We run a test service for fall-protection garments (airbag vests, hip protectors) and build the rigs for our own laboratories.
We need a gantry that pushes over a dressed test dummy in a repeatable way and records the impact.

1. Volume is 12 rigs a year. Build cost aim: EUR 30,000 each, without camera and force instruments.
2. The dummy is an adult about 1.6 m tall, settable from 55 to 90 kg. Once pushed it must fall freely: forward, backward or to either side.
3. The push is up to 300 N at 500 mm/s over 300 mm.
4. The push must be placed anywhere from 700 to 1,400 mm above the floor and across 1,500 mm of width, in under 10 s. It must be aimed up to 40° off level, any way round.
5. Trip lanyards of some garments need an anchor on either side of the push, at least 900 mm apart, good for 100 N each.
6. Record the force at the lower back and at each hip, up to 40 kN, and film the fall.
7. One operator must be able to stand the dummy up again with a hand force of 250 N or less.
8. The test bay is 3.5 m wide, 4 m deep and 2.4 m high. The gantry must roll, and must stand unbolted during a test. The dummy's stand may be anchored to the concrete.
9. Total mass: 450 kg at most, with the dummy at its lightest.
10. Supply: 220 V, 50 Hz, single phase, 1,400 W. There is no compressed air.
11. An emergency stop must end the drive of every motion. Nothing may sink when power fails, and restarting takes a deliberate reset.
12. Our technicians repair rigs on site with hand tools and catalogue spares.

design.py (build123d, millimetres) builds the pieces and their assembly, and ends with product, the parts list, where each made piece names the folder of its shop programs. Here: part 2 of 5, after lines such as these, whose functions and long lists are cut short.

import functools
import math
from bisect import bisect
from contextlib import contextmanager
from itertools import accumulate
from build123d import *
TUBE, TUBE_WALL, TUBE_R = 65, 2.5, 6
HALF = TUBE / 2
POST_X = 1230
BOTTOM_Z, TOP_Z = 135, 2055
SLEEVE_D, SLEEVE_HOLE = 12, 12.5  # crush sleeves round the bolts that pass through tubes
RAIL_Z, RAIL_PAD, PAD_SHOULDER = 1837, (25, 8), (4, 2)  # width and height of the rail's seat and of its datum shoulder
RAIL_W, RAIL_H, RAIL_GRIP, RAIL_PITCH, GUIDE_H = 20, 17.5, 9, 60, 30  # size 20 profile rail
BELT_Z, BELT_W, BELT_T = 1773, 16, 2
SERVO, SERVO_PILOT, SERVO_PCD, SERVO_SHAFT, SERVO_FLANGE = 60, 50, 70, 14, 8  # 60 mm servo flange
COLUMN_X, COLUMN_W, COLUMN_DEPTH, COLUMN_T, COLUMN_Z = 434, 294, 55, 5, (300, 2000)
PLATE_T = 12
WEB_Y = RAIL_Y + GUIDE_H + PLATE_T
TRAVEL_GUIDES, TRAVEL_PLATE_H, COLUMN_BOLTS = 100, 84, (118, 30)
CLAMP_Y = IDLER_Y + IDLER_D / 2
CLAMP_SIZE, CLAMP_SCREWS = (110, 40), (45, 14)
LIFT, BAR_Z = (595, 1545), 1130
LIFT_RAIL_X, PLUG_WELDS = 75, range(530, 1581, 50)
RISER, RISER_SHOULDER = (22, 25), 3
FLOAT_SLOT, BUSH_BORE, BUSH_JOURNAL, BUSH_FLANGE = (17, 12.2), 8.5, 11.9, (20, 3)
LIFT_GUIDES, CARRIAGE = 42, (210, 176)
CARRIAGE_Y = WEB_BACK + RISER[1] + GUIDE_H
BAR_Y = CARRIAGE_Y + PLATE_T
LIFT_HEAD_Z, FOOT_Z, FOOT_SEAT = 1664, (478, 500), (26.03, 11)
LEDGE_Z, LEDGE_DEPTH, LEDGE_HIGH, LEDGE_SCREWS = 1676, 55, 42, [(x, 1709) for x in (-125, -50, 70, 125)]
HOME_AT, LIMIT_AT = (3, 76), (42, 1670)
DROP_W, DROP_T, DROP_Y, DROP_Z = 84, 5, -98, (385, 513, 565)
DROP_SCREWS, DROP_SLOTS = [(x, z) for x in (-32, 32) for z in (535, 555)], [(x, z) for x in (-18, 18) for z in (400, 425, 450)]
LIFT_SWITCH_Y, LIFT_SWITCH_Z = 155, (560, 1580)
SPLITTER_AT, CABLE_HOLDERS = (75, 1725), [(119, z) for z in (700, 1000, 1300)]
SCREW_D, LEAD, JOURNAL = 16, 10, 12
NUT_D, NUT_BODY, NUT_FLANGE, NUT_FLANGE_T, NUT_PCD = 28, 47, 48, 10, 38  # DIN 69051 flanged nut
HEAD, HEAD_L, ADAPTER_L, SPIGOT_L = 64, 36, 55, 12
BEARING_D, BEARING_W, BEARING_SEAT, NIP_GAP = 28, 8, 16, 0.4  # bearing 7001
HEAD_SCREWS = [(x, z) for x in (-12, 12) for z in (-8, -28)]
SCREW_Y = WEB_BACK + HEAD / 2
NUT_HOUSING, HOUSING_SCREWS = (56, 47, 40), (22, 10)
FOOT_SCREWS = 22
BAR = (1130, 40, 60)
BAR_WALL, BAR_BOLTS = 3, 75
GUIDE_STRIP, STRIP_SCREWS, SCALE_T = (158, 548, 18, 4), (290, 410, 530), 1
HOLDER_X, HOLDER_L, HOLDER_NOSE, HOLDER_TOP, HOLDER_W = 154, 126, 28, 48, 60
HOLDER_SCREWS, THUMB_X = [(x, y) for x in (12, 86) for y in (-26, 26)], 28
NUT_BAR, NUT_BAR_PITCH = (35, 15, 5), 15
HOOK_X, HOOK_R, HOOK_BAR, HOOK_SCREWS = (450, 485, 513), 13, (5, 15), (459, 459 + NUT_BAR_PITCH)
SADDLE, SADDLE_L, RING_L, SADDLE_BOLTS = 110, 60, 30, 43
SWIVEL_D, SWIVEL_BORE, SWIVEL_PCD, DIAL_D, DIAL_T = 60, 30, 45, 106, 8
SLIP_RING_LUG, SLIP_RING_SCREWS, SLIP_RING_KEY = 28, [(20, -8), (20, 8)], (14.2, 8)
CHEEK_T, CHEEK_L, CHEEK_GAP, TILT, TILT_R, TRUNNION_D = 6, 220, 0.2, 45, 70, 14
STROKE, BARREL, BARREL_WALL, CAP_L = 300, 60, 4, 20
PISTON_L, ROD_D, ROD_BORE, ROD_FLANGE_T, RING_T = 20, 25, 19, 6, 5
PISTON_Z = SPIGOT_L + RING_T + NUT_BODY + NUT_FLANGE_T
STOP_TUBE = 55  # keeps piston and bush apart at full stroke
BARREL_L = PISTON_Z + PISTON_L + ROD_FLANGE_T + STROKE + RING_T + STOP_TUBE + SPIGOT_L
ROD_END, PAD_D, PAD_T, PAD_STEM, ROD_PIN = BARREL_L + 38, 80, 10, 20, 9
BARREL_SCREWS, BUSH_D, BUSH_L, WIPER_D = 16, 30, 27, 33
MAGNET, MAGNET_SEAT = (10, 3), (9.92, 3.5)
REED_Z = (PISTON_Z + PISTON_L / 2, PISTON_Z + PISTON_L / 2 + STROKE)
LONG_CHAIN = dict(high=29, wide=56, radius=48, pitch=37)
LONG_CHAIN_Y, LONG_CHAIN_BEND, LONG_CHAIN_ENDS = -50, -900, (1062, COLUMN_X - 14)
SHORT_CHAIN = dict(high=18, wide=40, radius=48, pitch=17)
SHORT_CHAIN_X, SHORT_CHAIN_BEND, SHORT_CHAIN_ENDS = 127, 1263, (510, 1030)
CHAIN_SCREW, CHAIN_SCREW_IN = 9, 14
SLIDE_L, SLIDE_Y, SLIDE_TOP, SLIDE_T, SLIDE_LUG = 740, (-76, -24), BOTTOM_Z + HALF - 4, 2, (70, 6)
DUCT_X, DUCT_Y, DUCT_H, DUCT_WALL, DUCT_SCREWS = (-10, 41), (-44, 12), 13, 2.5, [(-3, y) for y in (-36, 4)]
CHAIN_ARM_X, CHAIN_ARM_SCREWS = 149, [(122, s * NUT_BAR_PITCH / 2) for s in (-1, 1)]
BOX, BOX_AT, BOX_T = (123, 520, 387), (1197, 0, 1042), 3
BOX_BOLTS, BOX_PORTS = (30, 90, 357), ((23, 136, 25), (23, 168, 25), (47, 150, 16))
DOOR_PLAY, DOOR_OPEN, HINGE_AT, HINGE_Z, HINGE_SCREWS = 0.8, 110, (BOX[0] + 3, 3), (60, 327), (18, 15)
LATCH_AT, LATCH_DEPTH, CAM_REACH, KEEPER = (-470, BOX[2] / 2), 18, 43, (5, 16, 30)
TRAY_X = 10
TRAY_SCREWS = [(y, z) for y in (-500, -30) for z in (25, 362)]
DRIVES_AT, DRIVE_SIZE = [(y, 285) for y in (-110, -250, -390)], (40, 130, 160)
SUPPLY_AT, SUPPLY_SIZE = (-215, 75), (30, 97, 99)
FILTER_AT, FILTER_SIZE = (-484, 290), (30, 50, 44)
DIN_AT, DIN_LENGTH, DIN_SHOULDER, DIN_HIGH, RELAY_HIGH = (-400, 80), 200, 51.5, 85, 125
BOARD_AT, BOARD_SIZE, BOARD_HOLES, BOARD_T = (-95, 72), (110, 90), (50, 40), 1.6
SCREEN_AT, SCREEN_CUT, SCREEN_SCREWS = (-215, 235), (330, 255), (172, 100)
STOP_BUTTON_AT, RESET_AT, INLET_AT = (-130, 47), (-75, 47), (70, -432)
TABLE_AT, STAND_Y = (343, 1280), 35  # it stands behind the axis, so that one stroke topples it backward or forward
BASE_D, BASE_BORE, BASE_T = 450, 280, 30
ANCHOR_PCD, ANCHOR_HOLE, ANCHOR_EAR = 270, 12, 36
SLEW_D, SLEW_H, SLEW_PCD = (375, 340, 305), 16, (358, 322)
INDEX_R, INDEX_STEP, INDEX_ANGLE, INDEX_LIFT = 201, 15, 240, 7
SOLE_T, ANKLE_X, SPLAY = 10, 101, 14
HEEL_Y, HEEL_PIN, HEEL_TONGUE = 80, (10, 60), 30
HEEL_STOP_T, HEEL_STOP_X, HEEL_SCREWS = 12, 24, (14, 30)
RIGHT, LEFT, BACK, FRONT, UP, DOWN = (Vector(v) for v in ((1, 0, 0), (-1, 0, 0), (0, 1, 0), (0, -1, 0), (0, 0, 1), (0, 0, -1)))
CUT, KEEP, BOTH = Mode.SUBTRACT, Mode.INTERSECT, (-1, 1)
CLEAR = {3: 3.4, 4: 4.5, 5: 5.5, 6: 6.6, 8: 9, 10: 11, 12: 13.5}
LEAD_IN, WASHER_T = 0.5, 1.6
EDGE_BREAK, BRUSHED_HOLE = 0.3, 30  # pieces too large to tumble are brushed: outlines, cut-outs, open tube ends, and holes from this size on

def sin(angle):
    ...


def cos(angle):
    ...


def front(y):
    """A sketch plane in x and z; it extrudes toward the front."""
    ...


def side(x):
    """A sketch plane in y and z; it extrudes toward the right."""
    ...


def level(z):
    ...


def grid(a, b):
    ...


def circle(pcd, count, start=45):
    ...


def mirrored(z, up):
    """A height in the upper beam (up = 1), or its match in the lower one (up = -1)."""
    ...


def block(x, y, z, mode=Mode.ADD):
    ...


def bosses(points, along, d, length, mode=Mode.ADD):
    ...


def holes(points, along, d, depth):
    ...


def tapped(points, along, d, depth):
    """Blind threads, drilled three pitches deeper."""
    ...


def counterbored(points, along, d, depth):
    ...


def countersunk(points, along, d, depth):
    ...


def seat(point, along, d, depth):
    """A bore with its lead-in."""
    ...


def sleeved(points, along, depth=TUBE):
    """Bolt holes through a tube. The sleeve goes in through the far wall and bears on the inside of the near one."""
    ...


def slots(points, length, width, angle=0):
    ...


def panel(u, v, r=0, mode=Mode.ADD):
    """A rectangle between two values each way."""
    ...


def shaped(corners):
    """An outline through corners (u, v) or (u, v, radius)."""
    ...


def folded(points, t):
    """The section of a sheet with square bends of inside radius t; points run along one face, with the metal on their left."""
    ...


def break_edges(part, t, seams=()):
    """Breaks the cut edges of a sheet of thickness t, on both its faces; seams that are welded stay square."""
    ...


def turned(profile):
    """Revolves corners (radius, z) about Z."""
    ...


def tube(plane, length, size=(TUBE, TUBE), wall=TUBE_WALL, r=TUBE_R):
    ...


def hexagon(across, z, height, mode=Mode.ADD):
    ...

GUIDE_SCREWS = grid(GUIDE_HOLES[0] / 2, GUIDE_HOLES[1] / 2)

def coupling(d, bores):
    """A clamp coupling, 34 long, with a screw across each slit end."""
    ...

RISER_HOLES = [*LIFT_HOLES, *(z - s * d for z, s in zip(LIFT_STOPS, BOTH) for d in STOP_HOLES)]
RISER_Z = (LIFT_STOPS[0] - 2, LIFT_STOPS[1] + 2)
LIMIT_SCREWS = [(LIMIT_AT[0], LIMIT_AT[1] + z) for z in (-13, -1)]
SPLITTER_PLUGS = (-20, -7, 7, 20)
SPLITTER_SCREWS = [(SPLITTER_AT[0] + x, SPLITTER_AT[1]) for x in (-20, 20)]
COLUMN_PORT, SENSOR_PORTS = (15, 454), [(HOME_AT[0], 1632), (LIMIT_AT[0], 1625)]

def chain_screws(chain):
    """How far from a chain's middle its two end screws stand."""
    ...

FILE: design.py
def make_column(brushed=True):
    """Heights are from the floor; the web's front is at y = 0."""
    t, half = COLUMN_T, COLUMN_W / 2
    with BuildPart() as part:
        with BuildSketch(level(COLUMN_Z[0])):
            add(folded([(-half, COLUMN_DEPTH), (-half, 0), (half, 0), (half, COLUMN_DEPTH)], t))
        extrude(amount=COLUMN_Z[1] - COLUMN_Z[0])
        with BuildSketch(front(t)):
            panel((-40, 40), (1886, 1953), 2)
            for s in BOTH:
                for x in (58, 91):
                    panel((s * x - 9, s * x + 9), (1906, 1949), 4)
                slots([(s * 118, z) for z in (1907, 1950)], 20, 8, 90)
            panel((-22, 22), (893, 1029), 2)
            panel((-21, 21), (570, 626), 2)
            slots([(x, mirrored(RAIL_Z, -1) + z) for x, z in grid(*COLUMN_BOLTS)], *FLOAT_SLOT, 90)  # the lower travel plate floats in them
            with Locations(COLUMN_PORT):
                Circle(12.5)
        extrude(amount=t, mode=CUT)
        cuts = {CLEAR[8]: [(x, RAIL_Z + z) for x, z in grid(*COLUMN_BOLTS)] + SENSOR_PORTS,
                CLEAR[6]: [(x, LIFT_HEAD_Z - z) for x, z in HEAD_SCREWS] + [(s * FOOT_SCREWS, sum(FOOT_Z) / 2) for s in BOTH],
                CLEAR[5]: [(x, mirrored(BELT_Z, up) + z) for up in BOTH for x, z in grid(*CLAMP_SCREWS)] + [(s * 32, 582) for s in BOTH],
                7: [(s * LIFT_RAIL_X, z) for s in BOTH for z in PLUG_WELDS],
                5: LEDGE_SCREWS + DROP_SCREWS,
                4: SPLITTER_SCREWS + LIMIT_SCREWS + CHAIN_FOOT_SCREWS}
        for d, points in cuts.items():
            holes([(x, 0, z) for x, z in points], BACK, d, t)
        holes([(half, LIFT_SWITCH_Y - WEB_Y, z) for z in LIFT_SWITCH_Z], LEFT, 12, t)
        if brushed:
            break_edges(part, t)
    return part.part


def make_riser():
    """Plug welded to the column; both risers' seats and datum shoulders are then milled in one set-up."""
    with BuildPart() as part:
        block((-RAIL_W / 2, RISER[0] - RAIL_W / 2), (0, RISER[1] + RISER_SHOULDER), RISER_Z)
        block((-RAIL_W / 2, RAIL_W / 2), (RISER[1], RISER[1] + RISER_SHOULDER), RISER_Z, CUT)
        tapped([(0, RISER[1], z) for z in RISER_HOLES], FRONT, 5, 12.5)
    return part.part


def flanged_bush(length):
    """A screw draws it tight on its end; what it passes through stays free under the flange."""
    r, rim, top, c = BUSH_JOURNAL / 2, BUSH_FLANGE[0] / 2, length + BUSH_FLANGE[1], LEAD_IN
    with BuildPart() as part:
        turned([(BUSH_BORE / 2, 0), (r - c, 0), (r, c), (r, length), (rim, length), (rim, top - c), (rim - c, top), (BUSH_BORE / 2, top)])
    return part.part


FLOAT_BUSH_L = COLUMN_T + 0.2


def make_float_bush():
    return flanged_bush(FLOAT_BUSH_L)


CLAMP_BLOCK_T = WEB_Y - CLAMP_Y - BELT_T


def make_belt_block():
    with BuildPart() as part:
        with BuildSketch():
            RectangleRounded(*CLAMP_SIZE, 3)
        extrude(amount=CLAMP_BLOCK_T)
        holes([(x, y, 0) for x, y in grid(*CLAMP_SCREWS)], UP, CLEAR[5], CLAMP_BLOCK_T)
    return part.part


def make_belt_clamp():
    """Toothed clamp plate; its rims bear on the belt block on either side of the belt."""
    with BuildPart() as part:
        with BuildSketch():
            Rectangle(*CLAMP_SIZE)
        extrude(amount=-8 - BELT_T)
        block((-CLAMP_SIZE[0], CLAMP_SIZE[0]), (-BELT_W / 2 - 0.5, BELT_W / 2 + 0.5), (-BELT_T, 0), CUT)
        holes([(x, y, 0) for x, y in grid(*CLAMP_SCREWS)], DOWN, 5, 8 + BELT_T)
    return part.part


def make_ledge():
    half = COLUMN_W / 2
    with BuildPart() as part:
        with BuildSketch(side(-half)):
            add(folded([(-LEDGE_DEPTH, LEDGE_Z), (0, LEDGE_Z), (0, LEDGE_Z + LEDGE_HIGH)], 3))
        extrude(amount=COLUMN_W)
        block((-36, LIMIT_AT[0] + 13), (-22, 0), (LEDGE_Z, LEDGE_Z + LEDGE_HIGH), CUT)
        holes([(HOME_AT[0], HOME_AT[1] - WEB_Y, LEDGE_Z)], UP, 18, 3)
        holes([(x, 0, z) for x, z in LEDGE_SCREWS], FRONT, CLEAR[5], 3)
    return part.part


def make_home_sensor():
    """M18 inductive sensor, screwed into the ledge and locked by its nut; the origin is on the ledge's top."""
    with BuildPart() as part:
        turned([(0, -29), (7, -29), (9, -26), (9, 12), (8, 13), (0, 13)])
        hexagon(24, 0, 4)
    return part.part


def make_limit_sensor():
    with BuildPart() as part:
        with BuildSketch(front(0)):
            RectangleRounded(20, 46, 2)
        extrude(amount=17)
        holes([(0, 0, z - LIMIT_AT[1]) for _, z in LIMIT_SCREWS], FRONT, CLEAR[4], 17)
        holes([(0, -12, z - LIMIT_AT[1]) for _, z in LIMIT_SCREWS], FRONT, 8, 5)
    return part.part


def make_lift_sensor():
    with BuildPart() as part:
        turned([(0, -COLUMN_T), (6, -COLUMN_T), (6, 41), (4, 43), (0, 43)])
        hexagon(17, 0, 4)
    return part.part


def make_splitter():
    with BuildPart() as part:
        with BuildSketch():
            RectangleRounded(54, 26, 3)
        extrude(amount=16)
        bosses([(x, -13, 8) for x in SPLITTER_PLUGS], FRONT, 8, 5)
        bosses([(-27, 0, 8)], LEFT, 10, 6)
        holes([(x - SPLITTER_AT[0], 0, 0) for x, _ in SPLITTER_SCREWS], UP, CLEAR[4], 16)
    return part.part


def make_cable_holder():
    """Keeps the column's cables off the carriage."""
    with BuildPart() as part:
        with BuildSketch():
            panel((-16, 16), (0, 19), 2)
            panel((-13, 14), (3, 17), 2, CUT)
        extrude(amount=12, both=True)
    return part.part


DROP_PLATE_FRONT, DUCT_TOP, DUCT_SEAT = DROP_Y + DROP_T, DROP_Z[1] - DROP_T, 7


def make_drop_bracket():
    """Reaches over the lower beam; the web's front is at y = 0."""
    (low, _, high), y = DROP_Z, DROP_PLATE_FRONT - WEB_Y
    with BuildPart() as part:
        with BuildSketch(side(-DROP_W / 2)):
            add(folded([(y, low), (y, DUCT_TOP), (0, DUCT_TOP), (0, high)], DROP_T))
        extrude(amount=DROP_W)
        with BuildSketch(front(0)):
            slots(DROP_SCREWS, 10, CLEAR[5], 90)
            slots(DROP_SLOTS, 20, CLEAR[5])
        extrude(amount=WEB_Y - DROP_Y, mode=CUT)
        holes([(u, v - WEB_Y, DUCT_TOP) for u, v in DUCT_SCREWS], UP, 4, DROP_T)
    return part.part


def make_cable_duct():
    """Hangs under the drop bracket, and carries the cables 3 clear over the lower beam's lip."""
    with BuildPart() as part:
        with BuildSketch():
            panel(DUCT_X, DUCT_Y, 2)
        extrude(amount=-DUCT_H)
        with BuildSketch(front(DUCT_Y[1])):
            panel((5, DUCT_X[1] - DUCT_WALL), (DUCT_WALL - DUCT_H, DUCT_H), 2)
        extrude(amount=DUCT_Y[1] - DUCT_Y[0], mode=CUT)
        holes([(x, y, 0) for x, y in DUCT_SCREWS], DOWN, CLEAR[4], DUCT_H)
        holes([(x, y, -DUCT_SEAT) for x, y in DUCT_SCREWS], DOWN, 8.5, DUCT_H)
    return part.part


DROP_PLATE_X, DROP_PLATE_Z, DROP_PLATE_T = (-46, 36), (BOTTOM_Z - HALF, 462), 5
DROP_PLATE_BACK = DROP_PLATE_FRONT + DROP_PLATE_T


def make_drop_plate(brushed=True):
    with BuildPart() as part:
        with BuildSketch(front(DROP_PLATE_T)):
            panel(DROP_PLATE_X, DROP_PLATE_Z, 2)
        extrude(amount=DROP_PLATE_T)
        holes([(x, 0, z) for x, z in DROP_SLOTS], BACK, 5, DROP_PLATE_T)
        if brushed:
            break_edges(part, DROP_PLATE_T)
    return part.part


def make_chain_slide(brushed=True):
    """Rides inside the shelf. At the left of the travel it runs out under the long chain's loop, and carries it."""
    with BuildPart() as part:
        with BuildSketch(side(-SLIDE_L)):
            add(folded([(SLIDE_Y[1], SLIDE_TOP), (SLIDE_Y[0], SLIDE_TOP), (SLIDE_Y[0], DROP_PLATE_Z[0])], SLIDE_T))
        extrude(amount=SLIDE_L + SLIDE_LUG[0] / 2)
        fillet([*part.edges().filter_by(Axis.Z).group_by(Axis.X)[0].sort_by(Axis.Y)[-1:], *part.edges().filter_by(Axis.Y).group_by(Axis.X)[0].sort_by(Axis.Z)[:1]], 30)
        if brushed:
            break_edges(part, SLIDE_T)
    return part.part


def make_slide_lug():
    """Reaches under the shelf's apron from the drop plate to the chain slide."""
    with BuildPart() as part:
        Box(SLIDE_LUG[0], SLIDE_Y[0] - DROP_PLATE_BACK, SLIDE_LUG[1], align=(Align.CENTER, Align.MIN, Align.MIN))
    return part.part


CHAIN_ANGLE = (30, 70, 30, 4)


def make_chain_angle():
    """The long chain's moving end is screwed onto it; the origin is its outer corner."""
    length, reach, leg, t = CHAIN_ANGLE
    with BuildPart() as part:
        block((0, length), (0, reach), (0, t))
        block((0, length), (0, t), (0, leg))
        holes([(CHAIN_SCREW, LONG_CHAIN_Y - DROP_PLATE_BACK + s * chain_screws(LONG_CHAIN), 0) for s in BOTH], UP, 4, t)
    return part.part


def chain(high, wide, radius, pitch, runs, nose=0):
    """A cable chain bent round the origin, with both runs along +X: first the fixed one, below, then the moving one."""
    def joints(out):
        lower = [(runs[0] * k / round(runs[0] / pitch), -radius - out) for k in range(round(runs[0] / pitch), 0, -1)]
        upper = [(runs[1] * k / round(runs[1] / pitch), radius + out) for k in range(1, round(runs[1] / pitch) + 1)]
        count = round(math.pi * radius / pitch) - 1
        reach = (radius + out) / cos(90 / (count + 1))
        return lower + [(-reach * sin(a), -reach * cos(a)) for a in (90 / (count + 1) + k * 180 / (count + 1) for k in range(count + 1))] + upper

    wall = 3
    outer, inner, middle = joints(high / 2), joints(-high / 2), joints(0)
    with BuildPart() as part:
        with BuildSketch(front(wide / 2)):
            Polygon(*(outer + inner[::-1])[::-1], align=None)
            if nose:
                add(shaped([outer[0], (runs[0] + nose, outer[0][1]), (runs[0] + nose, -radius + 3), (runs[0] + nose / 2, inner[0][1]), inner[0]]))
        extrude(amount=wide)
        with BuildSketch(front(wide / 2 - wall)):
            Polygon(*(joints(high / 2 - wall) + joints(wall - high / 2)[::-1])[::-1], align=None)
            panel((runs[0], runs[0] + 2 * high), (-radius - high, -radius + high))
            for run, z in zip(runs, (-radius, radius)):  # the end links are open on top, for their screws
                panel((run - 2 * CHAIN_SCREW, run), (z, z + high))
            gaps = [(a, b) for a, b in zip(middle[1:-1], outer[1:-1]) if min(abs(a[0] - run) for run in runs) > 2.4 * CHAIN_SCREW or a[0] < 0]
            with Locations(*[Location((*a, 0), math.degrees(math.atan2(b[1] - a[1], b[0] - a[0]))) for a, b in gaps]):
                Rectangle(high + 6, pitch * 0.35)
        extrude(amount=wide - 2 * wall, mode=CUT)
        holes([(run - CHAIN_SCREW, s * (wide / 2 - CHAIN_SCREW_IN), z - high / 2) for run, z in zip(runs, (-radius, radius)) for s in BOTH], UP, CLEAR[4], wall)
        if pitch > 30:  # pivots
            for s in BOTH:
                holes([(x, s * wide / 2, z) for x, z in middle[1:-1]], (0, -s, 0), high / 3, 1)
    return part.part


def make_long_chain():
    return chain(**LONG_CHAIN, runs=[x - LONG_CHAIN_BEND for x in LONG_CHAIN_ENDS], nose=46)


def make_short_chain():
    return chain(**SHORT_CHAIN, runs=[SHORT_CHAIN_BEND - z for z in SHORT_CHAIN_ENDS])


CHAIN_FOOT_SCREWS = [(SHORT_CHAIN_X + s * chain_screws(SHORT_CHAIN), SHORT_CHAIN_ENDS[0] + CHAIN_SCREW) for s in BOTH]
CHAIN_TAB_Y = WEB_Y - 2 * SHORT_CHAIN["radius"]


def make_chain_arm():
    """Reaches round the column to the short chain's moving end; heights are from the crossbar's middle."""
    x, y0, low = CHAIN_ARM_X + 3, CHAIN_TAB_Y, SHORT_CHAIN_ENDS[1] - BAR_Z
    with BuildPart() as part:
        with BuildSketch(level(low)):
            add(folded([(x - 48, y0), (x, y0), (x, BAR_Y), (x - 42, BAR_Y)], 3))
        extrude(amount=25 - low)
        with BuildSketch(side(0)):
            add(shaped([(y0, low), (y0 + 30, low), (BAR_Y - 30, -25), (BAR_Y, -25), (BAR_Y, 25), (BAR_Y - 30, 25), (y0 + 20, low + 32), (y0, low + 32)]))
        extrude(amount=x, mode=KEEP)
        holes([(SHORT_CHAIN_X + s * chain_screws(SHORT_CHAIN), y0, low + CHAIN_SCREW) for s in BOTH], BACK, CLEAR[4], 3)
        holes([(u, BAR_Y, z) for u, z in CHAIN_ARM_SCREWS], FRONT, CLEAR[5], 3)
    return part.part


def make_foot_block():
    """The bearing 6000 at the lift screw's foot floats in its seat, 1 clear of the floor."""
    high = FOOT_Z[1] - FOOT_Z[0]
    with BuildPart() as part:
        with BuildSketch():
            panel((-HEAD / 2, HEAD / 2), (-HEAD / 2, 20), 3)
        extrude(amount=high)
        seat((0, 0, high), DOWN, *FOOT_SEAT)
        holes([(0, 0, 0)], UP, 20, high)
        tapped([(s * FOOT_SCREWS, -HEAD / 2, high / 2) for s in BOTH], BACK, 6, 14)
    return part.part


def ring(bore, outside, width):
    with BuildPart() as part:
        turned([(bore / 2, 0), (outside / 2, 0), (outside / 2, width), (bore / 2, width)])
    return part.part


def make_foot_bearing_inner():
    return ring(10, 15.1, 8)


def make_foot_bearing_outer():
    return ring(15.7, 26, 8)


def make_thrust_bearing_inner():
    return ring(JOURNAL, 18, BEARING_W)


def make_thrust_bearing_outer():
    r, w = BEARING_D / 2, BEARING_W
    with BuildPart() as part:
        turned([(9.2, 0.5), (11.5, 0.5), (11.5, 0), (r, 0), (r, w), (11.5, w), (11.5, w - 0.5), (9.2, w - 0.5)])
    return part.part


SPIGOT = BARREL - 2 * BARREL_WALL - 0.2
PIVOT_Z = -10


def barrel_spigot(z):
    """The square that enters the barrel, from z to z + SPIGOT_L, with the threads for the barrel's screws."""
    with BuildSketch(level(z)) as square:
        RectangleRounded(SPIGOT, SPIGOT, 3)
    extrude(square.sketch, amount=SPIGOT_L)
    for s in BOTH:
        tapped([(u * BARREL_SCREWS, s * SPIGOT / 2, z + SPIGOT_L / 2) for u in BOTH], (0, -s, 0), 5, 9.5)


def make_bearing_block():
    with BuildPart() as part:
        with BuildSketch():
            RectangleRounded(HEAD, HEAD, 4)
        extrude(amount=-HEAD_L)
        barrel_spigot(0)
        seat((0, 0, -HEAD_L), UP, BEARING_D, HEAD_L - BEARING_SEAT)
        holes([(0, 0, -HEAD_L)], UP, 22, HEAD_L + SPIGOT_L)
        tapped([(x, y, -HEAD_L) for x, y in circle(SERVO_PCD, 4)], UP, 5, 13.5)
        tapped([(x, -HEAD / 2, z) for x, z in HEAD_SCREWS], BACK, 6, 10)
        for s in BOTH:
            tapped([(s * HEAD / 2, 0, PIVOT_Z)], (-s, 0, 0), 6, 12.5)
    return part.part


MOTOR_FACE = -HEAD_L - ADAPTER_L
BEARING_BACK = -BEARING_SEAT - 2 * BEARING_W
NOSE_L = HEAD_L + BEARING_BACK + NIP_GAP
COUPLING_ROOM, COUPLING_AT = (36, ADAPTER_L - 5), -60


def make_motor_adapter():
    """Centres the motor. Its face stays clear of the bearing block, so that the screws press its nose on the thrust bearings' outer rings."""
    with BuildPart() as part:
        with BuildSketch(level(MOTOR_FACE)):
            RectangleRounded(HEAD, HEAD, 4)
        extrude(amount=ADAPTER_L - NIP_GAP)
        bosses([(0, 0, BEARING_BACK)], DOWN, BEARING_D - 0.05, NOSE_L)
        seat((0, 0, MOTOR_FACE), UP, SERVO_PILOT + 0.05, 4)
        holes([(0, 0, MOTOR_FACE)], UP, *COUPLING_ROOM)
        holes([(0, 0, MOTOR_FACE)], UP, 23, -MOTOR_FACE)
        holes([(x, y, MOTOR_FACE) for x, y in circle(SERVO_PCD, 4)], UP, CLEAR[5], ADAPTER_L)
        holes([(-HEAD / 2, 0, PIVOT_Z - TILT_R)], RIGHT, 8, HEAD)
        holes([(-10, HEAD / 2, COUPLING_AT + s * 10) for s in BOTH], FRONT, 9, HEAD / 2 - 8)  # key to the coupling
    return part.part


LOCKNUT = (22, 19, 8)


def make_locknut():
    d, flats, high = LOCKNUT
    with BuildPart() as part:
        with BuildSketch():
            Circle(d / 2)
            Rectangle(flats, flats, mode=KEEP)
            Circle(JOURNAL / 2, mode=CUT)
        extrude(amount=high)
    return part.part


def make_servo_coupling():
    return coupling(30, (SERVO_SHAFT, 10))


def ball_screw(end, tip):
    """Machined for the thrust bearings and the coupling; the thread runs to end, and a 10 mm journal tip further."""
    r = SCREW_D / 2
    grooves = [p for z in range(SPIGOT_L + 8, int(end) - 5, LEAD) for p in ((r, z - 1.6), (r - 1.2, z), (r, z + 1.6))]  # drawn as rings
    with BuildPart() as part:
        turned([(0, -57), (5, -57), (5, -42), (JOURNAL / 2, -42), (JOURNAL / 2, -BEARING_SEAT), (r, -BEARING_SEAT), *grooves, (r, end - 1), (r - 1, end), (5, end), (5, end + tip), (0, end + tip)])
    return part.part


LIFT_SCREW_END, PUSH_SCREW_END, TIP_BUSH_L = LIFT_HEAD_Z - FOOT_Z[1] + 2, PISTON_Z + PISTON_L + STROKE + 9, 12
TIP_CLIP_Z = PUSH_SCREW_END + TIP_BUSH_L + 0.2


def make_lift_screw():
    return ball_screw(LIFT_SCREW_END, 10)


def make_push_screw():
    with BuildPart() as part:
        add(ball_screw(PUSH_SCREW_END, TIP_BUSH_L + 4))
        turned_away = [(4, TIP_CLIP_Z), (6, TIP_CLIP_Z), (6, TIP_CLIP_Z + 1.05), (4, TIP_CLIP_Z + 1.05)]  # groove for DIN 6799 8
        revolve(Plane.XZ * shaped(turned_away), Axis.Z, mode=CUT)
    return part.part


def make_tip_clip():
    with BuildPart() as part:
        add(ring(8, 16, 1))
        block((0, 8), (-3.4, 3.4), (0, 1), CUT)
    return part.part


def make_ball_nut():
    """The flange stands on z = 0, the body hangs below."""
    with BuildPart() as part:
        with BuildSketch():
            Circle(NUT_FLANGE / 2)
            Rectangle(NUT_FLANGE, 40, mode=KEEP)
        extrude(amount=NUT_FLANGE_T)
        bosses([(0, 0, 0)], DOWN, NUT_D, NUT_BODY)
        holes([(0, 0, NUT_FLANGE_T)], DOWN, SCREW_D + 0.1, NUT_FLANGE_T + NUT_BODY)
        holes([(x, y, 0) for x, y in circle(NUT_PCD, 4) + circle(NUT_PCD, 2, 0)], UP, CLEAR[5], NUT_FLANGE_T)
    return part.part


def make_nut_housing():
    wide, deep, high = NUT_HOUSING
    back = CARRIAGE_Y - SCREW_Y
    with BuildPart() as part:
        with BuildSketch(level(-high / 2)):
            panel((-wide / 2, wide / 2), (back - deep, back), 2)
        extrude(amount=high)
        seat((0, 0, -high / 2), UP, NUT_D + 0.05, high)
        tapped([(x, y, -high / 2) for x, y in circle(NUT_PCD, 4)], UP, 5, 11.5)
        tapped([(x, back, z) for x, z in grid(*HOUSING_SCREWS)], FRONT, 5, 11)
    return part.part


LIFT_GUIDE_SCREWS = [(x + v, z + u) for x, z in grid(LIFT_RAIL_X, LIFT_GUIDES) for u, v in GUIDE_SCREWS]


def make_carriage():
    with BuildPart() as part:
        with BuildSketch():
            RectangleRounded(*CARRIAGE, 5)
        extrude(amount=PLATE_T)
        counterbored([(x, y, PLATE_T) for x, y in LIFT_GUIDE_SCREWS + grid(*HOUSING_SCREWS)], DOWN, 5, PLATE_T)
        holes([(x, y, 0) for x, y in grid(SADDLE_BOLTS, SADDLE_BOLTS) + [(s * BAR_BOLTS, 0) for s in BOTH]], UP, 8, PLATE_T)
    return part.part


# ---------------------------------------------------------------- crossbar, swivel and pusher

STRIP_Z = BAR[2] / 2 - GUIDE_STRIP[2] / 2


def make_crossbar():
    """Its front face is at y = 0."""
    length, deep, high = BAR
    with BuildPart() as part:
        tube(Plane((-length / 2, deep / 2, 0), x_dir=BACK, z_dir=RIGHT), length, (deep, high), BAR_WALL, 0)
        chamfer([edge for end in (0, -1) for edge in part.edges().group_by(Axis.X)[end]], EDGE_BREAK)
        sleeved([(s * BAR_BOLTS, 0, 0) for s in BOTH], BACK, deep)
        holes([(s * x, 0, STRIP_Z) for s in BOTH for x in STRIP_SCREWS], BACK, 3, BAR_WALL)
        holes([(x, 0, z) for x, z in CHAIN_ARM_SCREWS], BACK, CLEAR[5], BAR_WALL)
        holes([(s * x, deep / 2, high / 2) for s in BOTH for x in HOOK_SCREWS], DOWN, CLEAR[5], BAR_WALL)
    return part.part


def make_crossbar_sleeve():
    return ring(CLEAR[8], SLEEVE_D, BAR[1] - BAR_WALL)


def make_nut_bar():
    with BuildPart() as part:
        Box(*NUT_BAR, align=(Align.CENTER, Align.CENTER, Align.MIN))
        holes([(s * NUT_BAR_PITCH / 2, 0, 0) for s in BOTH], UP, 5, NUT_BAR[2])
    return part.part


def make_guide_strip():
    start, end, wide, t = GUIDE_STRIP
    with BuildPart() as part:
        block((start, end), (-t, 0), (-wide / 2, wide / 2))
        countersunk([(x, -t, 0) for x in STRIP_SCREWS], BACK, 3, t)
    return part.part


def make_scale(brushed=True):
    """The holders are set by its slots, 37 apart."""
    start, end = GUIDE_STRIP[0], BAR[0] / 2
    with BuildPart() as part:
        with BuildSketch(front(0)):
            panel((start, end), (-5, 5))
            with Locations(((start + end) / 2, 0)), GridLocations(37, 0, 11, 1):
                Rectangle(5, 6, mode=CUT)
        extrude(amount=SCALE_T)
        if brushed:
            break_edges(part, SCALE_T)
    return part.part


HOLDER_ROOM = (BAR[1] + GUIDE_STRIP[3] + 1, BAR[2] + 0.8)


def make_holder():
    """Slides along the crossbar; X runs outward from its inner end."""
    low = -BAR[2] / 2
    with BuildPart() as part:
        block((0, HOLDER_L), (-HOLDER_W / 2, HOLDER_W / 2), (low, HOLDER_TOP))
        block((HOLDER_L - HOLDER_NOSE, HOLDER_L), (-HOLDER_W, HOLDER_W), (HOLDER_TOP - 11, HOLDER_TOP), CUT)
        with BuildSketch(level(low)):
            for s in BOTH:
                panel((HOLDER_L - HOLDER_NOSE - 4, HOLDER_L + HOLDER_NOSE), (s * (HOLDER_W / 2 - 3), s * HOLDER_W), 12)
        extrude(amount=HOLDER_TOP - low, mode=CUT)
        for s in BOTH:
            holes([(58, s * HOLDER_W / 2, 6)], (0, -s, 0), CLEAR[8], HOLDER_W / 2)
        block((0, HOLDER_L), (-HOLDER_ROOM[0] / 2, HOLDER_ROOM[0] / 2), (low, low + HOLDER_ROOM[1]), CUT)
        holes([(THUMB_X, 0, HOLDER_TOP)], DOWN, 6, HOLDER_TOP)
        tapped([(x, y, low) for x, y in HOLDER_SCREWS], UP, 3, 8)
    return part.part


def make_holder_plate():
    with BuildPart() as part:
        with BuildSketch():
            panel((0, HOLDER_L - HOLDER_NOSE), (-HOLDER_W / 2 - 1, HOLDER_W / 2 + 1), 2)
        extrude(amount=-3)
        holes([(x, y, 0) for x, y in HOLDER_SCREWS], DOWN, CLEAR[3], 3)
    return part.part


def make_thumb_screw():
    with BuildPart() as part:
        turned([(0, -25), (3, -25), (3, 0), (4, 0), (4, 3), (7, 4), (7, 10), (3, 14), (0, 14)])
    return part.part


def make_hook():  # for a tether
    """X runs from the crossbar's middle."""
    (heel, tip, bend), (t, wide) = HOOK_X, HOOK_BAR
    with BuildPart() as part:
        with BuildSketch(front(0)):
            with Locations((bend, HOOK_R + t / 2)):
                Circle(HOOK_R + t / 2)
                Circle(HOOK_R - t / 2, mode=CUT)
            panel((heel, bend), (-t, 3 * HOOK_R), mode=CUT)
            panel((heel, bend), (0, t))
            panel((tip, bend), (2 * HOOK_R, 2 * HOOK_R + t))
        extrude(amount=wide / 2, both=True)
        holes([(x, 0, 0) for x in HOOK_SCREWS], UP, CLEAR[5], t)
    return part.part


FREE_CORNER = (-SADDLE_BOLTS, -SADDLE_BOLTS)  # the ring's slit side is not bolted down here
CABLE_CHANNEL = (26, 15)


def make_saddle():
    """Straddles the crossbar; Z runs from the carriage toward the pusher, and Y points down."""
    with BuildPart() as part:
        with BuildSketch():
            RectangleRounded(SADDLE, SADDLE, 6)
        extrude(amount=SADDLE_L)
        block((-SADDLE, SADDLE), (-BAR[2] / 2 - 0.2, BAR[2] / 2 + 0.2), (0, BAR[1] + 0.2), CUT)
        with BuildSketch(level(SADDLE_L)):
            slots([(SADDLE / 2, 0)], SADDLE + CABLE_CHANNEL[0], CABLE_CHANNEL[0])
        extrude(amount=-CABLE_CHANNEL[1], mode=CUT)
        holes([(x, y, 0) for x, y in grid(SADDLE_BOLTS, SADDLE_BOLTS)], UP, CLEAR[8], SADDLE_L)
        holes([(*FREE_CORNER, SADDLE_L)], DOWN, 14.5, 10)
        holes([(x, y, 0) for x, y in SLIP_RING_SCREWS], UP, 3, SADDLE_L)
    return part.part


def make_slip_ring_stator():
    """Its lug lies in the saddle's cable channel, below z = 0; its body stands in the swivel's bore."""
    half, deep = CABLE_CHANNEL[0] / 2 - 0.2, CABLE_CHANNEL[1]
    with BuildPart() as part:
        turned([(0, 0), (14, 0), (14, 29), (6.1, 29), (6.1, 10.1), (9.1, 10.1), (9.1, 4.9), (0, 4.9)])
        with BuildSketch():
            Circle(half)
            panel((0, SLIP_RING_LUG), (-half, half))
        extrude(amount=-deep)
        counterbored([(x, y, 0) for x, y in SLIP_RING_SCREWS], DOWN, 3, deep)
    return part.part


SLIP_RING_END = RING_L + DIAL_T - 1


def make_slip_ring_rotor():
    """Its key lies in the dial's notch."""
    (reach, wide), r, start = SLIP_RING_KEY, SWIVEL_BORE / 2 - 2.3, RING_L + 0.4
    with BuildPart() as part:
        turned([(0, 5), (9, 5), (9, 10), (6, 10), (6, start), (r, start), (r, SLIP_RING_END), (0, SLIP_RING_END)])
        block((0, reach), (-wide / 2, wide / 2), (start, SLIP_RING_END))
    return part.part


COLLAR, SLIT, EAR = (70, 5), 3, (30, 25)


def make_swivel_ring(slit=True):
    half = SADDLE / 2
    with BuildPart() as part:
        with BuildSketch():
            add(shaped([(half, -half, 6), (half, half, 6), (-half, half, 6), (-half, -EAR[1], 6), (-EAR[0], -EAR[1], 8), (-EAR[0], -half, 2)]))
        extrude(amount=RING_L)
        seat((0, 0, 0), UP, COLLAR[0] + 1, COLLAR[1] + 0.2)
        seat((0, 0, COLLAR[1] + 0.2), UP, SWIVEL_D, RING_L)
        if slit:
            block((-SLIT / 2, SLIT / 2), (-SADDLE, 0), (0, RING_L), CUT)
        holes([(x, y, 0) for x, y in grid(SADDLE_BOLTS, SADDLE_BOLTS) if (x, y) != FREE_CORNER], UP, CLEAR[8], RING_L)
        holes([(-SADDLE / 2, -SADDLE_BOLTS, RING_L / 2)], RIGHT, CLEAR[8], SADDLE / 2)
        tapped([(SLIT / 2, -SADDLE_BOLTS, RING_L / 2)], RIGHT, 8, 16)
    return part.part


def make_swivel_spigot():
    r, bore, top, c = SWIVEL_D / 2 - 0.02, SWIVEL_BORE / 2, RING_L + 0.2, LEAD_IN
    with BuildPart() as part:
        turned([(bore + c, 0.2), (COLLAR[0] / 2, 0.2), (COLLAR[0] / 2, COLLAR[1] + 0.2), (r, COLLAR[1] + 0.2), (r, top - c), (r - c, top), (bore + c, top), (bore, top - c), (bore, 0.2 + c)])
        tapped([(x, y, top) for x, y in circle(SWIVEL_PCD, 4)], DOWN, 6, 14)
    return part.part

TICKS = [(angle, 8 if angle % 30 == 0 else 4) for angle in range(0, 360, 10)]


def make_dial():
    with BuildPart() as part:
        Cylinder(DIAL_D / 2, DIAL_T, align=(Align.CENTER, Align.CENTER, Align.MIN))
        holes([(0, 0, 0)], UP, SWIVEL_BORE - 4, DIAL_T)
        block((0, SLIP_RING_KEY[0] + 0.4), (-SLIP_RING_KEY[1] / 2 - 0.2, SLIP_RING_KEY[1] / 2 + 0.2), (0, DIAL_T), CUT)
        holes([(x, y, 0) for x, y in circle(SWIVEL_PCD, 4)], UP, CLEAR[6], DIAL_T)
        with BuildSketch(level(DIAL_T)):
            for angle, length in TICKS:
                with PolarLocations(DIAL_D / 2 - 1 - length / 2, 1, angle):
                    Rectangle(length, 0.3)
        extrude(amount=-0.3, mode=CUT)
    return part.part


TIE_REACH, TIE_Z = 23, 36


def make_tie_mount():
    """Stands the push cable off the dial, with its tie closed round it."""
    with BuildPart() as part:
        with BuildSketch():
            RectangleRounded(16, 16, 2)
        extrude(amount=2)
        block((-3, 3), (-2.5, 2.5), (2, TIE_REACH - 4))
        bosses([(0, -2.5, TIE_REACH)], BACK, 11, 5)
        holes([(0, -2.5, TIE_REACH)], BACK, 8.2, 5)
    return part.part


TILT_TICKS, TILT_SCALE_R = [(180 + angle, 8 if angle % 15 == 0 else 4) for angle in range(0, TILT + 1, 5)], TILT_R - 10


def make_cheek():
    """In y and z about the tilt pivot, with the quadrant's slot and a scale that is read at the lever's hub."""
    with BuildPart() as part:
        with BuildSketch(side(0)):
            add(shaped([(-CHEEK_L, -30), (-110, -30, 20), (-70, -62, 20), (-22, -62, 20), (24, -16, 20), (24, 26, 20), (-CHEEK_L + 60, 26), (-CHEEK_L, 30)]))
            SlotArc(Edge.make_circle(TILT_R, start_angle=180, end_angle=180 + TILT), 8.3, mode=CUT)
        extrude(amount=CHEEK_T)
        holes([(0, 0, 0)], RIGHT, TRUNNION_D, CHEEK_T)
        with BuildSketch(side(CHEEK_T)):
            for angle, length in TILT_TICKS:
                with PolarLocations(TILT_SCALE_R - length / 2, 1, angle):
                    Rectangle(length, 0.3)
        extrude(amount=-0.3, mode=CUT)
    return part.part


TRUNNION_L = CHEEK_GAP + CHEEK_T + 0.1


def make_trunnion():
    r = TRUNNION_D / 2 - 0.05
    with BuildPart() as part:
        turned([(3.3, 0), (r - LEAD_IN, 0), (r, LEAD_IN), (r, TRUNNION_L), (11, TRUNNION_L), (11, TRUNNION_L + 2.5), (10.5, TRUNNION_L + 3), (3.3, TRUNNION_L + 3)])
    return part.part


def lever(stud, reach):
    with BuildPart() as part:
        turned([(0, -stud), (4, -stud), (4, 0), (9, 0), (9, 8), (10, 9), (9, 30, 3), (0, 30)])
        with BuildSketch(front(0)):
            add(shaped([(0, 16), (reach, 32, 3), (reach, 40, 3), (0, 28)]))
        extrude(amount=5, both=True)
    return part.part


def make_tilt_lever():
    return lever(20, 78)


def make_swivel_lever():
    return lever(45, 63)


def make_barrel():
    with BuildPart() as part:
        tube(level(0), BARREL_L, (BARREL, BARREL), BARREL_WALL, 0)
        holes([(s * BARREL_SCREWS, -BARREL / 2, z) for s in BOTH for z in (SPIGOT_L / 2, BARREL_L - SPIGOT_L / 2)], BACK, CLEAR[5], BARREL)
        holes([(s * 9, -BARREL / 2, z) for s in BOTH for z in REED_Z], BACK, 3, BARREL_WALL)
        holes([(0, BARREL / 2, z) for z in (SPIGOT_L + 3, BARREL_L - SPIGOT_L - 3)], FRONT, 3.4, BARREL_WALL)  # breathers
    return part.part


PISTON = BARREL - 2 * BARREL_WALL - 0.6


def make_piston():
    with BuildPart() as part:
        with BuildSketch():
            RectangleRounded(PISTON, PISTON, 6)
        extrude(amount=PISTON_L)
        holes([(0, 0, 0)], UP, ROD_BORE, PISTON_L)
        holes([(x, y, 0) for x, y in circle(NUT_PCD, 4)], UP, CLEAR[5], PISTON_L)
        holes([(0, -PISTON / 2, PISTON_L / 2)], BACK, *MAGNET_SEAT)
    return part.part


def make_magnet():
    with BuildPart() as part:
        bosses([(0, 0, 0)], UP, *MAGNET)
    return part.part


def make_reed_switch():
    with BuildPart() as part:
        with BuildSketch():
            RectangleRounded(26, 14, 2)
        extrude(amount=6.5)
        holes([(s * 9, 0, 0) for s in BOTH], UP, CLEAR[3], 6.5)
    return part.part


CLAMP_REACH = 10


def make_cable_clamp():
    """The origin is under its screw; the lead runs along Y."""
    with BuildPart() as part:
        with BuildSketch(front(0)):
            panel((-CLAMP_REACH, 7), (0, 1.6))
            with Locations((-CLAMP_REACH, 4)):
                Circle(4)
                Circle(2, mode=CUT)
        extrude(amount=7.5, both=True)
        holes([(0, 0, 0)], UP, 6.4, 1.6)
    return part.part


def make_rod_flange():
    with BuildPart() as part:
        bosses([(0, 0, 0)], UP, 50, ROD_FLANGE_T)
        holes([(0, 0, 0)], UP, ROD_D + 0.2, ROD_FLANGE_T)
        holes([(x, y, 0) for x, y in circle(NUT_PCD, 4)], UP, 5, ROD_FLANGE_T)
    return part.part


ROD_L = ROD_END - PISTON_Z - PISTON_L


def make_push_rod():
    with BuildPart() as part:
        add(ring(ROD_BORE, ROD_D, ROD_L))
        holes([(-ROD_D / 2, 0, ROD_L - ROD_PIN)], RIGHT, 4, ROD_D)
    return part.part


def bush(bore, outside, length):
    r, c = outside / 2, LEAD_IN
    with BuildPart() as part:
        turned([(bore / 2, 0), (r - c, 0), (r, c), (r, length - c), (r - c, length), (bore / 2 + c, length), (bore / 2, length - c)])
    return part.part


def make_tip_bush():
    """Steadies the screw's free end inside the rod."""
    return bush(10.1, ROD_BORE - 0.4, TIP_BUSH_L)


def make_rod_bush():
    return bush(ROD_D + 0.2, BUSH_D + 0.07, BUSH_L)


def make_front_cap():
    with BuildPart() as part:
        with BuildSketch():
            RectangleRounded(HEAD, HEAD, 4)
        extrude(amount=CAP_L)
        barrel_spigot(-SPIGOT_L)
        seat((0, 0, CAP_L), DOWN, WIPER_D, CAP_L + SPIGOT_L - BUSH_L)
        holes([(0, 0, CAP_L)], DOWN, BUSH_D, CAP_L + SPIGOT_L)
        bosses([(0, 0, -SPIGOT_L)], DOWN, 46, STOP_TUBE)
        holes([(0, 0, -SPIGOT_L)], DOWN, ROD_D + 2, STOP_TUBE)
    return part.part


def make_wiper():
    return ring(ROD_D, WIPER_D, CAP_L + SPIGOT_L - BUSH_L)


def make_rear_cushion():
    return ring(20, 40, RING_T)


def make_front_cushion():
    return ring(32, 46, RING_T)


def make_pad():
    r, c = ROD_BORE / 2 - 0.1, LEAD_IN
    with BuildPart() as part:
        turned([(0, -PAD_STEM), (r - c, -PAD_STEM), (r, c - PAD_STEM), (r, 0), (ROD_D / 2 + 2, 0), (PAD_D / 2 - 1, PAD_T - 4), (PAD_D / 2 - 1, PAD_T), (0, PAD_T)])
        holes([(-ROD_D / 2, 0, -ROD_PIN)], RIGHT, 4, ROD_D)
    return part.part


def make_pad_face():
    with BuildPart() as part:
        bosses([(0, 0, 0)], UP, PAD_D - 2, 8)
    return part.part


def make_rod_pin():
    with BuildPart() as part:
        bosses([(0, 0, 0)], UP, 4, 24)
    return part.part


# ---------------------------------------------------------------- control box

def lugs(at, size):
    """The two screws of a unit on the tray, in y and z."""
    return [(at[0], at[1] + s * (size[2] / 2 + 5)) for s in BOTH]


DIN_SCREWS = [(DIN_AT[0] + s * (DIN_LENGTH / 2 - 8), DIN_AT[1]) for s in BOTH]
BOARD_SCREWS = [(BOARD_AT[0] + y, BOARD_AT[1] + z) for y, z in grid(*BOARD_HOLES)]
UNIT_SCREWS = [p for at in DRIVES_AT for p in lugs(at, DRIVE_SIZE)] + lugs(SUPPLY_AT, SUPPLY_SIZE) + lugs(FILTER_AT, FILTER_SIZE)
INLET_SCREWS = [(INLET_AT[0] + s * 20, INLET_AT[1]) for s in BOTH]
EARTH_AT, DOOR_EARTH_AT, FRAME_EARTH_AT = (45, -380), (-200, 85), (45, 62)
EARTH_STUD_L, EARTH_FLANGE = 16, (16, 5.5)  # weld-on earth boss with its stud


def make_control_box(brushed=True):  # the end wall carries it from the post, hence the thick sheet
    """The roof is closed: air comes in through the floor and leaves through the rear wall. Its corners are welded shut; the beads are left off"""
    (deep, wide, high), t = BOX, BOX_T
    rim = deep - t
    with BuildPart() as part:
        with BuildSketch(level(2 * t + 1)):
            add(folded([(rim, 0), (0, 0), (0, -wide), (rim, -wide)], t))
        extrude(amount=high - 4 * t - 2)
        with BuildSketch(front(-2 * t - 1)):
            add(folded([(rim, high), (0, high), (0, 0), (rim, 0)], t))
        extrude(amount=wide - 4 * t - 2)
        for y in (-t, -wide):  # the end walls overlap the edges of roof and floor
            block((3 * t, rim), (y, y + t), (0, high))
        for z in (0, high - t):
            block((3 * t, rim), (-t - 0.5, t + 0.5 - wide), (z, z + t))
        with BuildSketch():
            with Locations((55, -140)), GridLocations(0, 12, 1, 14):
                SlotOverall(60, 4)  # vents
        extrude(amount=t, mode=CUT)
        with BuildSketch(front(0)):
            with Locations((91, 240)), GridLocations(0, 8, 1, 14):
                SlotOverall(40, 4)  # vents
        extrude(amount=t, mode=CUT)
        with BuildSketch():
            with Locations(INLET_AT):
                RectangleRounded(28, 48, 2)
        extrude(amount=t, mode=CUT)
        holes([(x, y, 0) for x, y in INLET_SCREWS], UP, 3, t)
        holes([(*EARTH_AT, 0)], UP, CLEAR[5], t)
        holes([(HINGE_AT[0] - HINGE_SCREWS[0], 0, z + s * HINGE_SCREWS[1]) for z in HINGE_Z for s in BOTH], FRONT, 4, t)
        holes([(POST_X - BOX_AT[0], 0, z) for z in BOX_BOLTS], FRONT, CLEAR[8], t)
        for x, z, d in (*BOX_PORTS, (*FRAME_EARTH_AT, EARTH_FLANGE[0] + 9)):
            holes([(x, 0, z)], FRONT, d, t)
        holes([(0, y, z) for y, z in TRAY_SCREWS], RIGHT, 7.1, t)
        if brushed:
            along_x = part.edges().filter_by(Axis.X)
            break_edges(part, t, [edge for y in (-t, t - wide) for edge in along_x.filter_by_position(Axis.Y, y - 1, y + 1)])
    return part.part


def make_door(brushed=True):
    (deep, wide, high), t, edge, relief = BOX, BOX_T, BOX_T + DOOR_PLAY, 3.5 * BOX_T
    with BuildPart() as part:
        with BuildSketch(front(-DOOR_PLAY)):
            add(folded([(deep - 24, edge), (deep, edge), (deep, high - edge), (deep - 24, high - edge)], t))
        extrude(amount=wide - DOOR_PLAY)
        for y in ((-20, 0), (-wide, 8 - wide)):
            for z in (0, high - relief):
                block((0, deep), y, (z, z + relief), CUT)
        with BuildSketch(side(deep - t)):
            with Locations(SCREEN_AT):
                RectangleRounded(SCREEN_CUT[0] + 1, SCREEN_CUT[1] + 1, 2)
        extrude(amount=t, mode=CUT)
        holes([(deep, SCREEN_AT[0] + y, SCREEN_AT[1] + z) for y, z in grid(*SCREEN_SCREWS)], LEFT, 3, t)
        holes([(deep, *DOOR_EARTH_AT)], LEFT, CLEAR[5], t)
        holes([(deep, *at) for at in (STOP_BUTTON_AT, RESET_AT, LATCH_AT)], LEFT, 22.3, t)  # 22 mm panel holes
        holes([(deep, HINGE_AT[1] - HINGE_SCREWS[0], z + s * HINGE_SCREWS[1]) for z in HINGE_Z for s in BOTH], LEFT, 4, t)
        if brushed:
            break_edges(part, t)
    return part.part


HINGE_LEAF, KNUCKLE = ((-3, -1), 27, 25), (8, 10)  # a leaf's faces, reach and half height; the middle knuckle's diameter and half height


def make_hinge_base():
    """The leaf on the box's rear wall; the origin is the middle of its pin."""
    (faces, reach, high), (d, middle) = HINGE_LEAF, KNUCKLE
    with BuildPart() as part:
        block((-reach, 0), faces, (-high, high))
        bosses([(0, 0, -high)], UP, d, 2 * high)
        holes([(0, 0, -middle - 0.1)], UP, d + 0.6, 2 * middle + 0.2)
        bosses([(0, 0, -high)], UP, d / 2, 2 * high)
        holes([(-HINGE_SCREWS[0], 0, s * HINGE_SCREWS[1]) for s in BOTH], FRONT, CLEAR[4], d)
    return part.part


def make_hinge_leaf():
    """The leaf on the door; its heel stops on the other leaf."""
    (faces, reach, high), (d, middle) = HINGE_LEAF, KNUCKLE
    with BuildPart() as part:
        block(faces, (-reach, 0), (-high, high))
        holes([(0, 0, -high)], UP, d + 0.6, 2 * high)
        bosses([(0, 0, -middle)], UP, d, 2 * middle)
        block(faces, (-d, 0), (-middle, middle))
        with Locations(Rot(0, 0, -DOOR_OPEN)):
            block((-10, 0), (faces[1], 2), (-middle, middle))
        holes([(0, 0, -middle)], UP, d / 2 + 0.1, 2 * middle)
        holes([(0, -HINGE_SCREWS[0], s * HINGE_SCREWS[1]) for s in BOTH], LEFT, CLEAR[4], d)
    return part.part


CAM_T, CAM_SQUARE = 4, 8


def make_latch_body():
    """Its flange lies on the door's outside, at z = 0."""
    with BuildPart() as part:
        turned([(6.05, 0.2 - LATCH_DEPTH), (11, 0.2 - LATCH_DEPTH), (11, 0), (14, 0), (14, 2), (13, 3), (7.55, 3), (7.55, 0), (6.05, 0)])
    return part.part


def make_latch_spindle():
    with BuildPart() as part:
        turned([(0, -LATCH_DEPTH), (6, -LATCH_DEPTH), (6, 0), (7.5, 0), (7.5, 3), (0, 3)])
        block(*[(-CAM_SQUARE / 2, CAM_SQUARE / 2)] * 2, (0.3 - LATCH_DEPTH - CAM_T, -LATCH_DEPTH))
        block((-4, 4), (-1, 1), (-2, 3), CUT)  # for the cabinet key
        holes([(0, 0, 0.3 - LATCH_DEPTH - CAM_T)], UP, 5, 10)
    return part.part


def make_latch_cam():
    with BuildPart() as part:
        with BuildSketch(level(-LATCH_DEPTH)):
            panel((-10, CAM_REACH), (-10, 10), 8)
            Rectangle(CAM_SQUARE + 0.05, CAM_SQUARE + 0.05, mode=CUT)
        extrude(amount=-CAM_T)
    return part.part


def make_latch_keeper():
    """Welded inside the front wall; the cam draws the door shut behind it."""
    with BuildPart() as part:
        Box(*KEEPER, align=(Align.MIN, Align.MIN, Align.CENTER))
    return part.part


def make_tray():
    with BuildPart() as part:
        with BuildSketch(side(TRAY_X)):
            panel((10 - BOX[1], -20), (15, BOX[2] - 12), 4)
            with Locations((BOX_T - BOX[1], LATCH_AT[1])):  # passes the latch's keeper
                RectangleRounded(2 * KEEPER[1] + 8, KEEPER[2] + 8, 3, mode=CUT)
        extrude(amount=-2)
        holes([(TRAY_X, y, z) for y, z in TRAY_SCREWS], LEFT, CLEAR[4], 2)
        holes([(TRAY_X, y, z) for y, z in UNIT_SCREWS + DIN_SCREWS], LEFT, 5.4, 2)
        holes([(TRAY_X, y, z) for y, z in BOARD_SCREWS], LEFT, 4.2, 2)
    return part.part


def unit(size, terminals):
    """A cased unit with two lugs, standing on x = 0; terminals: (y, z) of the plugs on its face."""
    high, wide, long = size
    with BuildPart() as part:
        with BuildSketch(side(0)):
            RectangleRounded(wide, long, 2)
        extrude(amount=high)
        block((0, 2), (-10, 10), (-long / 2 - 10, long / 2 + 10))
        holes([(0, y, z) for y, z in lugs((0, 0), size)], RIGHT, CLEAR[4], 2)
        for y, z in terminals:
            block((high, high + 5), (y - 7, y + 7), (z - 4, z + 4))
    return part.part


DRIVE_PLUGS = dict(mains=(-45, -68), signal=(50, -68), torque_off=(0, -56))
SUPPLY_PLUGS = dict(mains=(-36, 40), screen=(36, 40), rail=(-36, 20))
FILTER_PLUGS = dict(mains=(-12, -12), supply=(12, 12), drives=(12, -12))
DRIVE_SOCKET = (BOX_PORTS[0][0] - TRAY_X, 26)


def make_servo_drive():
    with BuildPart() as part:
        add(unit(DRIVE_SIZE, DRIVE_PLUGS.values()))
        bosses([(*DRIVE_SOCKET, -DRIVE_SIZE[2] / 2)], DOWN, 14, 6)
        for k in range(-4, 5):  # cooling fins
            block((DRIVE_SIZE[0] - 8, DRIVE_SIZE[0]), (k * 12 - 3, k * 12 + 3), (-40, 70), CUT)
    return part.part


def make_power_supply():
    return unit(SUPPLY_SIZE, SUPPLY_PLUGS.values())


def make_mains_filter():
    return unit(FILTER_SIZE, FILTER_PLUGS.values())


def din_section():
    half = [(0, 13.5), (6.5, 13.5), (6.5, 17.5), (7.5, 17.5), (7.5, 12.5), (1, 12.5)]  # EN 60715 rail, 35 x 7.5
    return shaped(half + [(x, -z) for x, z in half[::-1]])


def make_din_rail():
    with BuildPart() as part:
        with BuildSketch(front(0)):
            add(din_section())
        extrude(amount=DIN_LENGTH / 2, both=True)
        holes([(0, y - DIN_AT[0], 0) for y, _ in DIN_SCREWS], RIGHT, CLEAR[4], 1)
    return part.part


def din_unit(wide, high=DIN_HIGH, deep=75.5):
    """A modular device that clips over the rail, with a row of terminals on each shoulder; deep: from the tray."""
    half = [(3, 18), (3, high / 2), (DIN_SHOULDER, high / 2), (DIN_SHOULDER, 22.5), (deep, 22.5)]
    clip = [(6, 16.9), (6.5, 16.9), (6.5, 17.5), (7.5, 17.5)]
    with BuildPart() as part:
        with BuildSketch(front(0)):
            add(shaped([*clip[::-1], *half, *((x, -z) for x, z in (*half[::-1], *clip))]))
        extrude(amount=wide / 2, both=True)
        block((deep, deep + 3), (-wide / 4, wide / 4), (-5, 5))
    return part.part


def make_breaker():
    return din_unit(36)


def make_contactor():
    return din_unit(45)


def make_safety_relay():
    return din_unit(18, RELAY_HIGH, 93)


def make_terminal_block():
    return din_unit(52, deep=55)


def make_io_board():
    with BuildPart() as part:
        with BuildSketch():
            Rectangle(*BOARD_SIZE)
            with Locations(*grid(*BOARD_HOLES)):
                Circle(1.6, mode=CUT)
        extrude(amount=BOARD_T)
    return part.part


GLASS, GLASS_X = (152, 114), (0.2, 1.2, 3)  # 15 inch screen: half its sides, and where its tape and its two faces lie


def make_panel_computer():
    """Its bezel lies on the door's outside, at x = 0."""
    with BuildPart() as part:
        with BuildSketch(side(0)):
            RectangleRounded(SCREEN_CUT[0] + 28, SCREEN_CUT[1] + 24, 6)
        extrude(amount=3)
        block((GLASS_X[0], GLASS_X[2]), *((-half - 1.5, half + 1.5) for half in GLASS), CUT)
        block((-36, 0), (-SCREEN_CUT[0] / 2, SCREEN_CUT[0] / 2), (-SCREEN_CUT[1] / 2, SCREEN_CUT[1] / 2))
        countersunk([(3, y, z) for y, z in grid(*SCREEN_SCREWS)], LEFT, 3, 3)
    return part.part


def make_screen_glass():
    with BuildPart() as part:
        block(GLASS_X[1:], *((-half, half) for half in GLASS))
    return part.part


def make_screen_tape():
    with BuildPart() as part:
        block(GLASS_X[:2], *((-half, half) for half in GLASS))
        block(GLASS_X[:2], *((8 - half, half - 8) for half in GLASS), CUT)
    return part.part


LOCK_WASHER_T, LUG_T, LUG_L, LUG_D = 0.6, 0.8, 16, 4.5


def make_lock_washer():
    return ring(5.3, 10, LOCK_WASHER_T)


def make_earth_lug():
    with BuildPart() as part:
        add(ring(5.3, 10, LUG_T))
        block((4, 10), (-2, 2), (0, LUG_T))
        bosses([(8, 0, LUG_D / 2 - 0.1)], RIGHT, LUG_D, LUG_L - 8)
    return part.part


def make_stop_button():
    with BuildPart() as part:
        turned([(0, -42), (10, -42), (10, -14), (11, -14), (11, 0), (14, 0), (14, 3), (9, 4), (9, 8), (14, 8), (14, 17, 5), (0, 18)])
    return part.part


def make_reset_button():
    with BuildPart() as part:
        turned([(0, -42), (10, -42), (10, -14), (11, -14), (11, 0), (14, 0), (14, 3), (10, 4), (0, 4)])
    return part.part


def make_button_nut():
    return ring(22, 30, 6)


def make_mains_inlet():
    """IEC C14 inlet with switch and fuse; its flange lies under z = 0."""
    with BuildPart() as part:
        with BuildSketch():
            RectangleRounded(48, 54, 4)
        extrude(amount=-3)
        block((-13.5, 13.5), (-23.5, 23.5), (0, 26))
        block((-8, 8), (-20, 4), (-3, 13), CUT)
        holes([(x - INLET_AT[0], 0, 0) for x, _ in INLET_SCREWS], DOWN, CLEAR[3], 3)
    return part.part


def make_grommet(d):
    r, grip = d / 2, BOX_T + TUBE_WALL
    with BuildPart() as part:
        turned([(r - 2, 1.5), (r + 2.5, 1.5), (r + 2.5, 0), (r, 0), (r, -grip), (r - 2, -grip)])
    return part.part


# ---------------------------------------------------------------- turntable and mannequin

def make_base_ring(brushed=True):
    """Four M10 floor anchors go through its ears before the top disc is fitted; they take the falling mannequin's pull of 1.6 kN."""
    with BuildPart() as part:
        with BuildSketch():
            Circle(BASE_D / 2)
            Circle(BASE_BORE / 2, mode=CUT)
            with Locations(*circle(ANCHOR_PCD, 4)):
                Circle(ANCHOR_EAR / 2)
        extrude(amount=BASE_T)
        holes([(x, y, 0) for x, y in circle(ANCHOR_PCD, 4)], UP, ANCHOR_HOLE, BASE_T)
        tapped([(x, y, BASE_T) for x, y in circle(SLEW_PCD[0], 6, 0)], DOWN, 6, 13)
        holes([(x, y, BASE_T) for x, y in circle(2 * INDEX_R, 360 // INDEX_STEP, 0)], DOWN, 7, 10)
        if brushed:
            chamfer(part.edges().filter_by(GeomType.CIRCLE).group_by(SortBy.RADIUS)[-1], EDGE_BREAK)  # the top disc covers the bore
    return part.part


def make_slewing_outer():
    with BuildPart() as part:
        add(ring(SLEW_D[1] + 0.2, SLEW_D[0], SLEW_H - 1))
        counterbored([(x, y, SLEW_H - 1) for x, y in circle(SLEW_PCD[0], 6, 0)], DOWN, 6, SLEW_H)
    return part.part


DISC_SCREWS = circle(SLEW_PCD[1], 6, 30)


def make_slewing_inner():
    with BuildPart() as part:
        add(ring(SLEW_D[2], SLEW_D[1], SLEW_H - 1))
        holes([(x, y, 0) for x, y in DISC_SCREWS], UP, 6, SLEW_H)
    return part.part


INDEX_AT = (INDEX_R * cos(INDEX_ANGLE), INDEX_R * sin(INDEX_ANGLE))
HEEL_STOPS = [(s * ANKLE_X + u * HEEL_STOP_X, STAND_Y + HEEL_Y) for s, u in grid(1, 1)]
HEEL_RISE = SOLE_T + HEEL_PIN[0] / 2
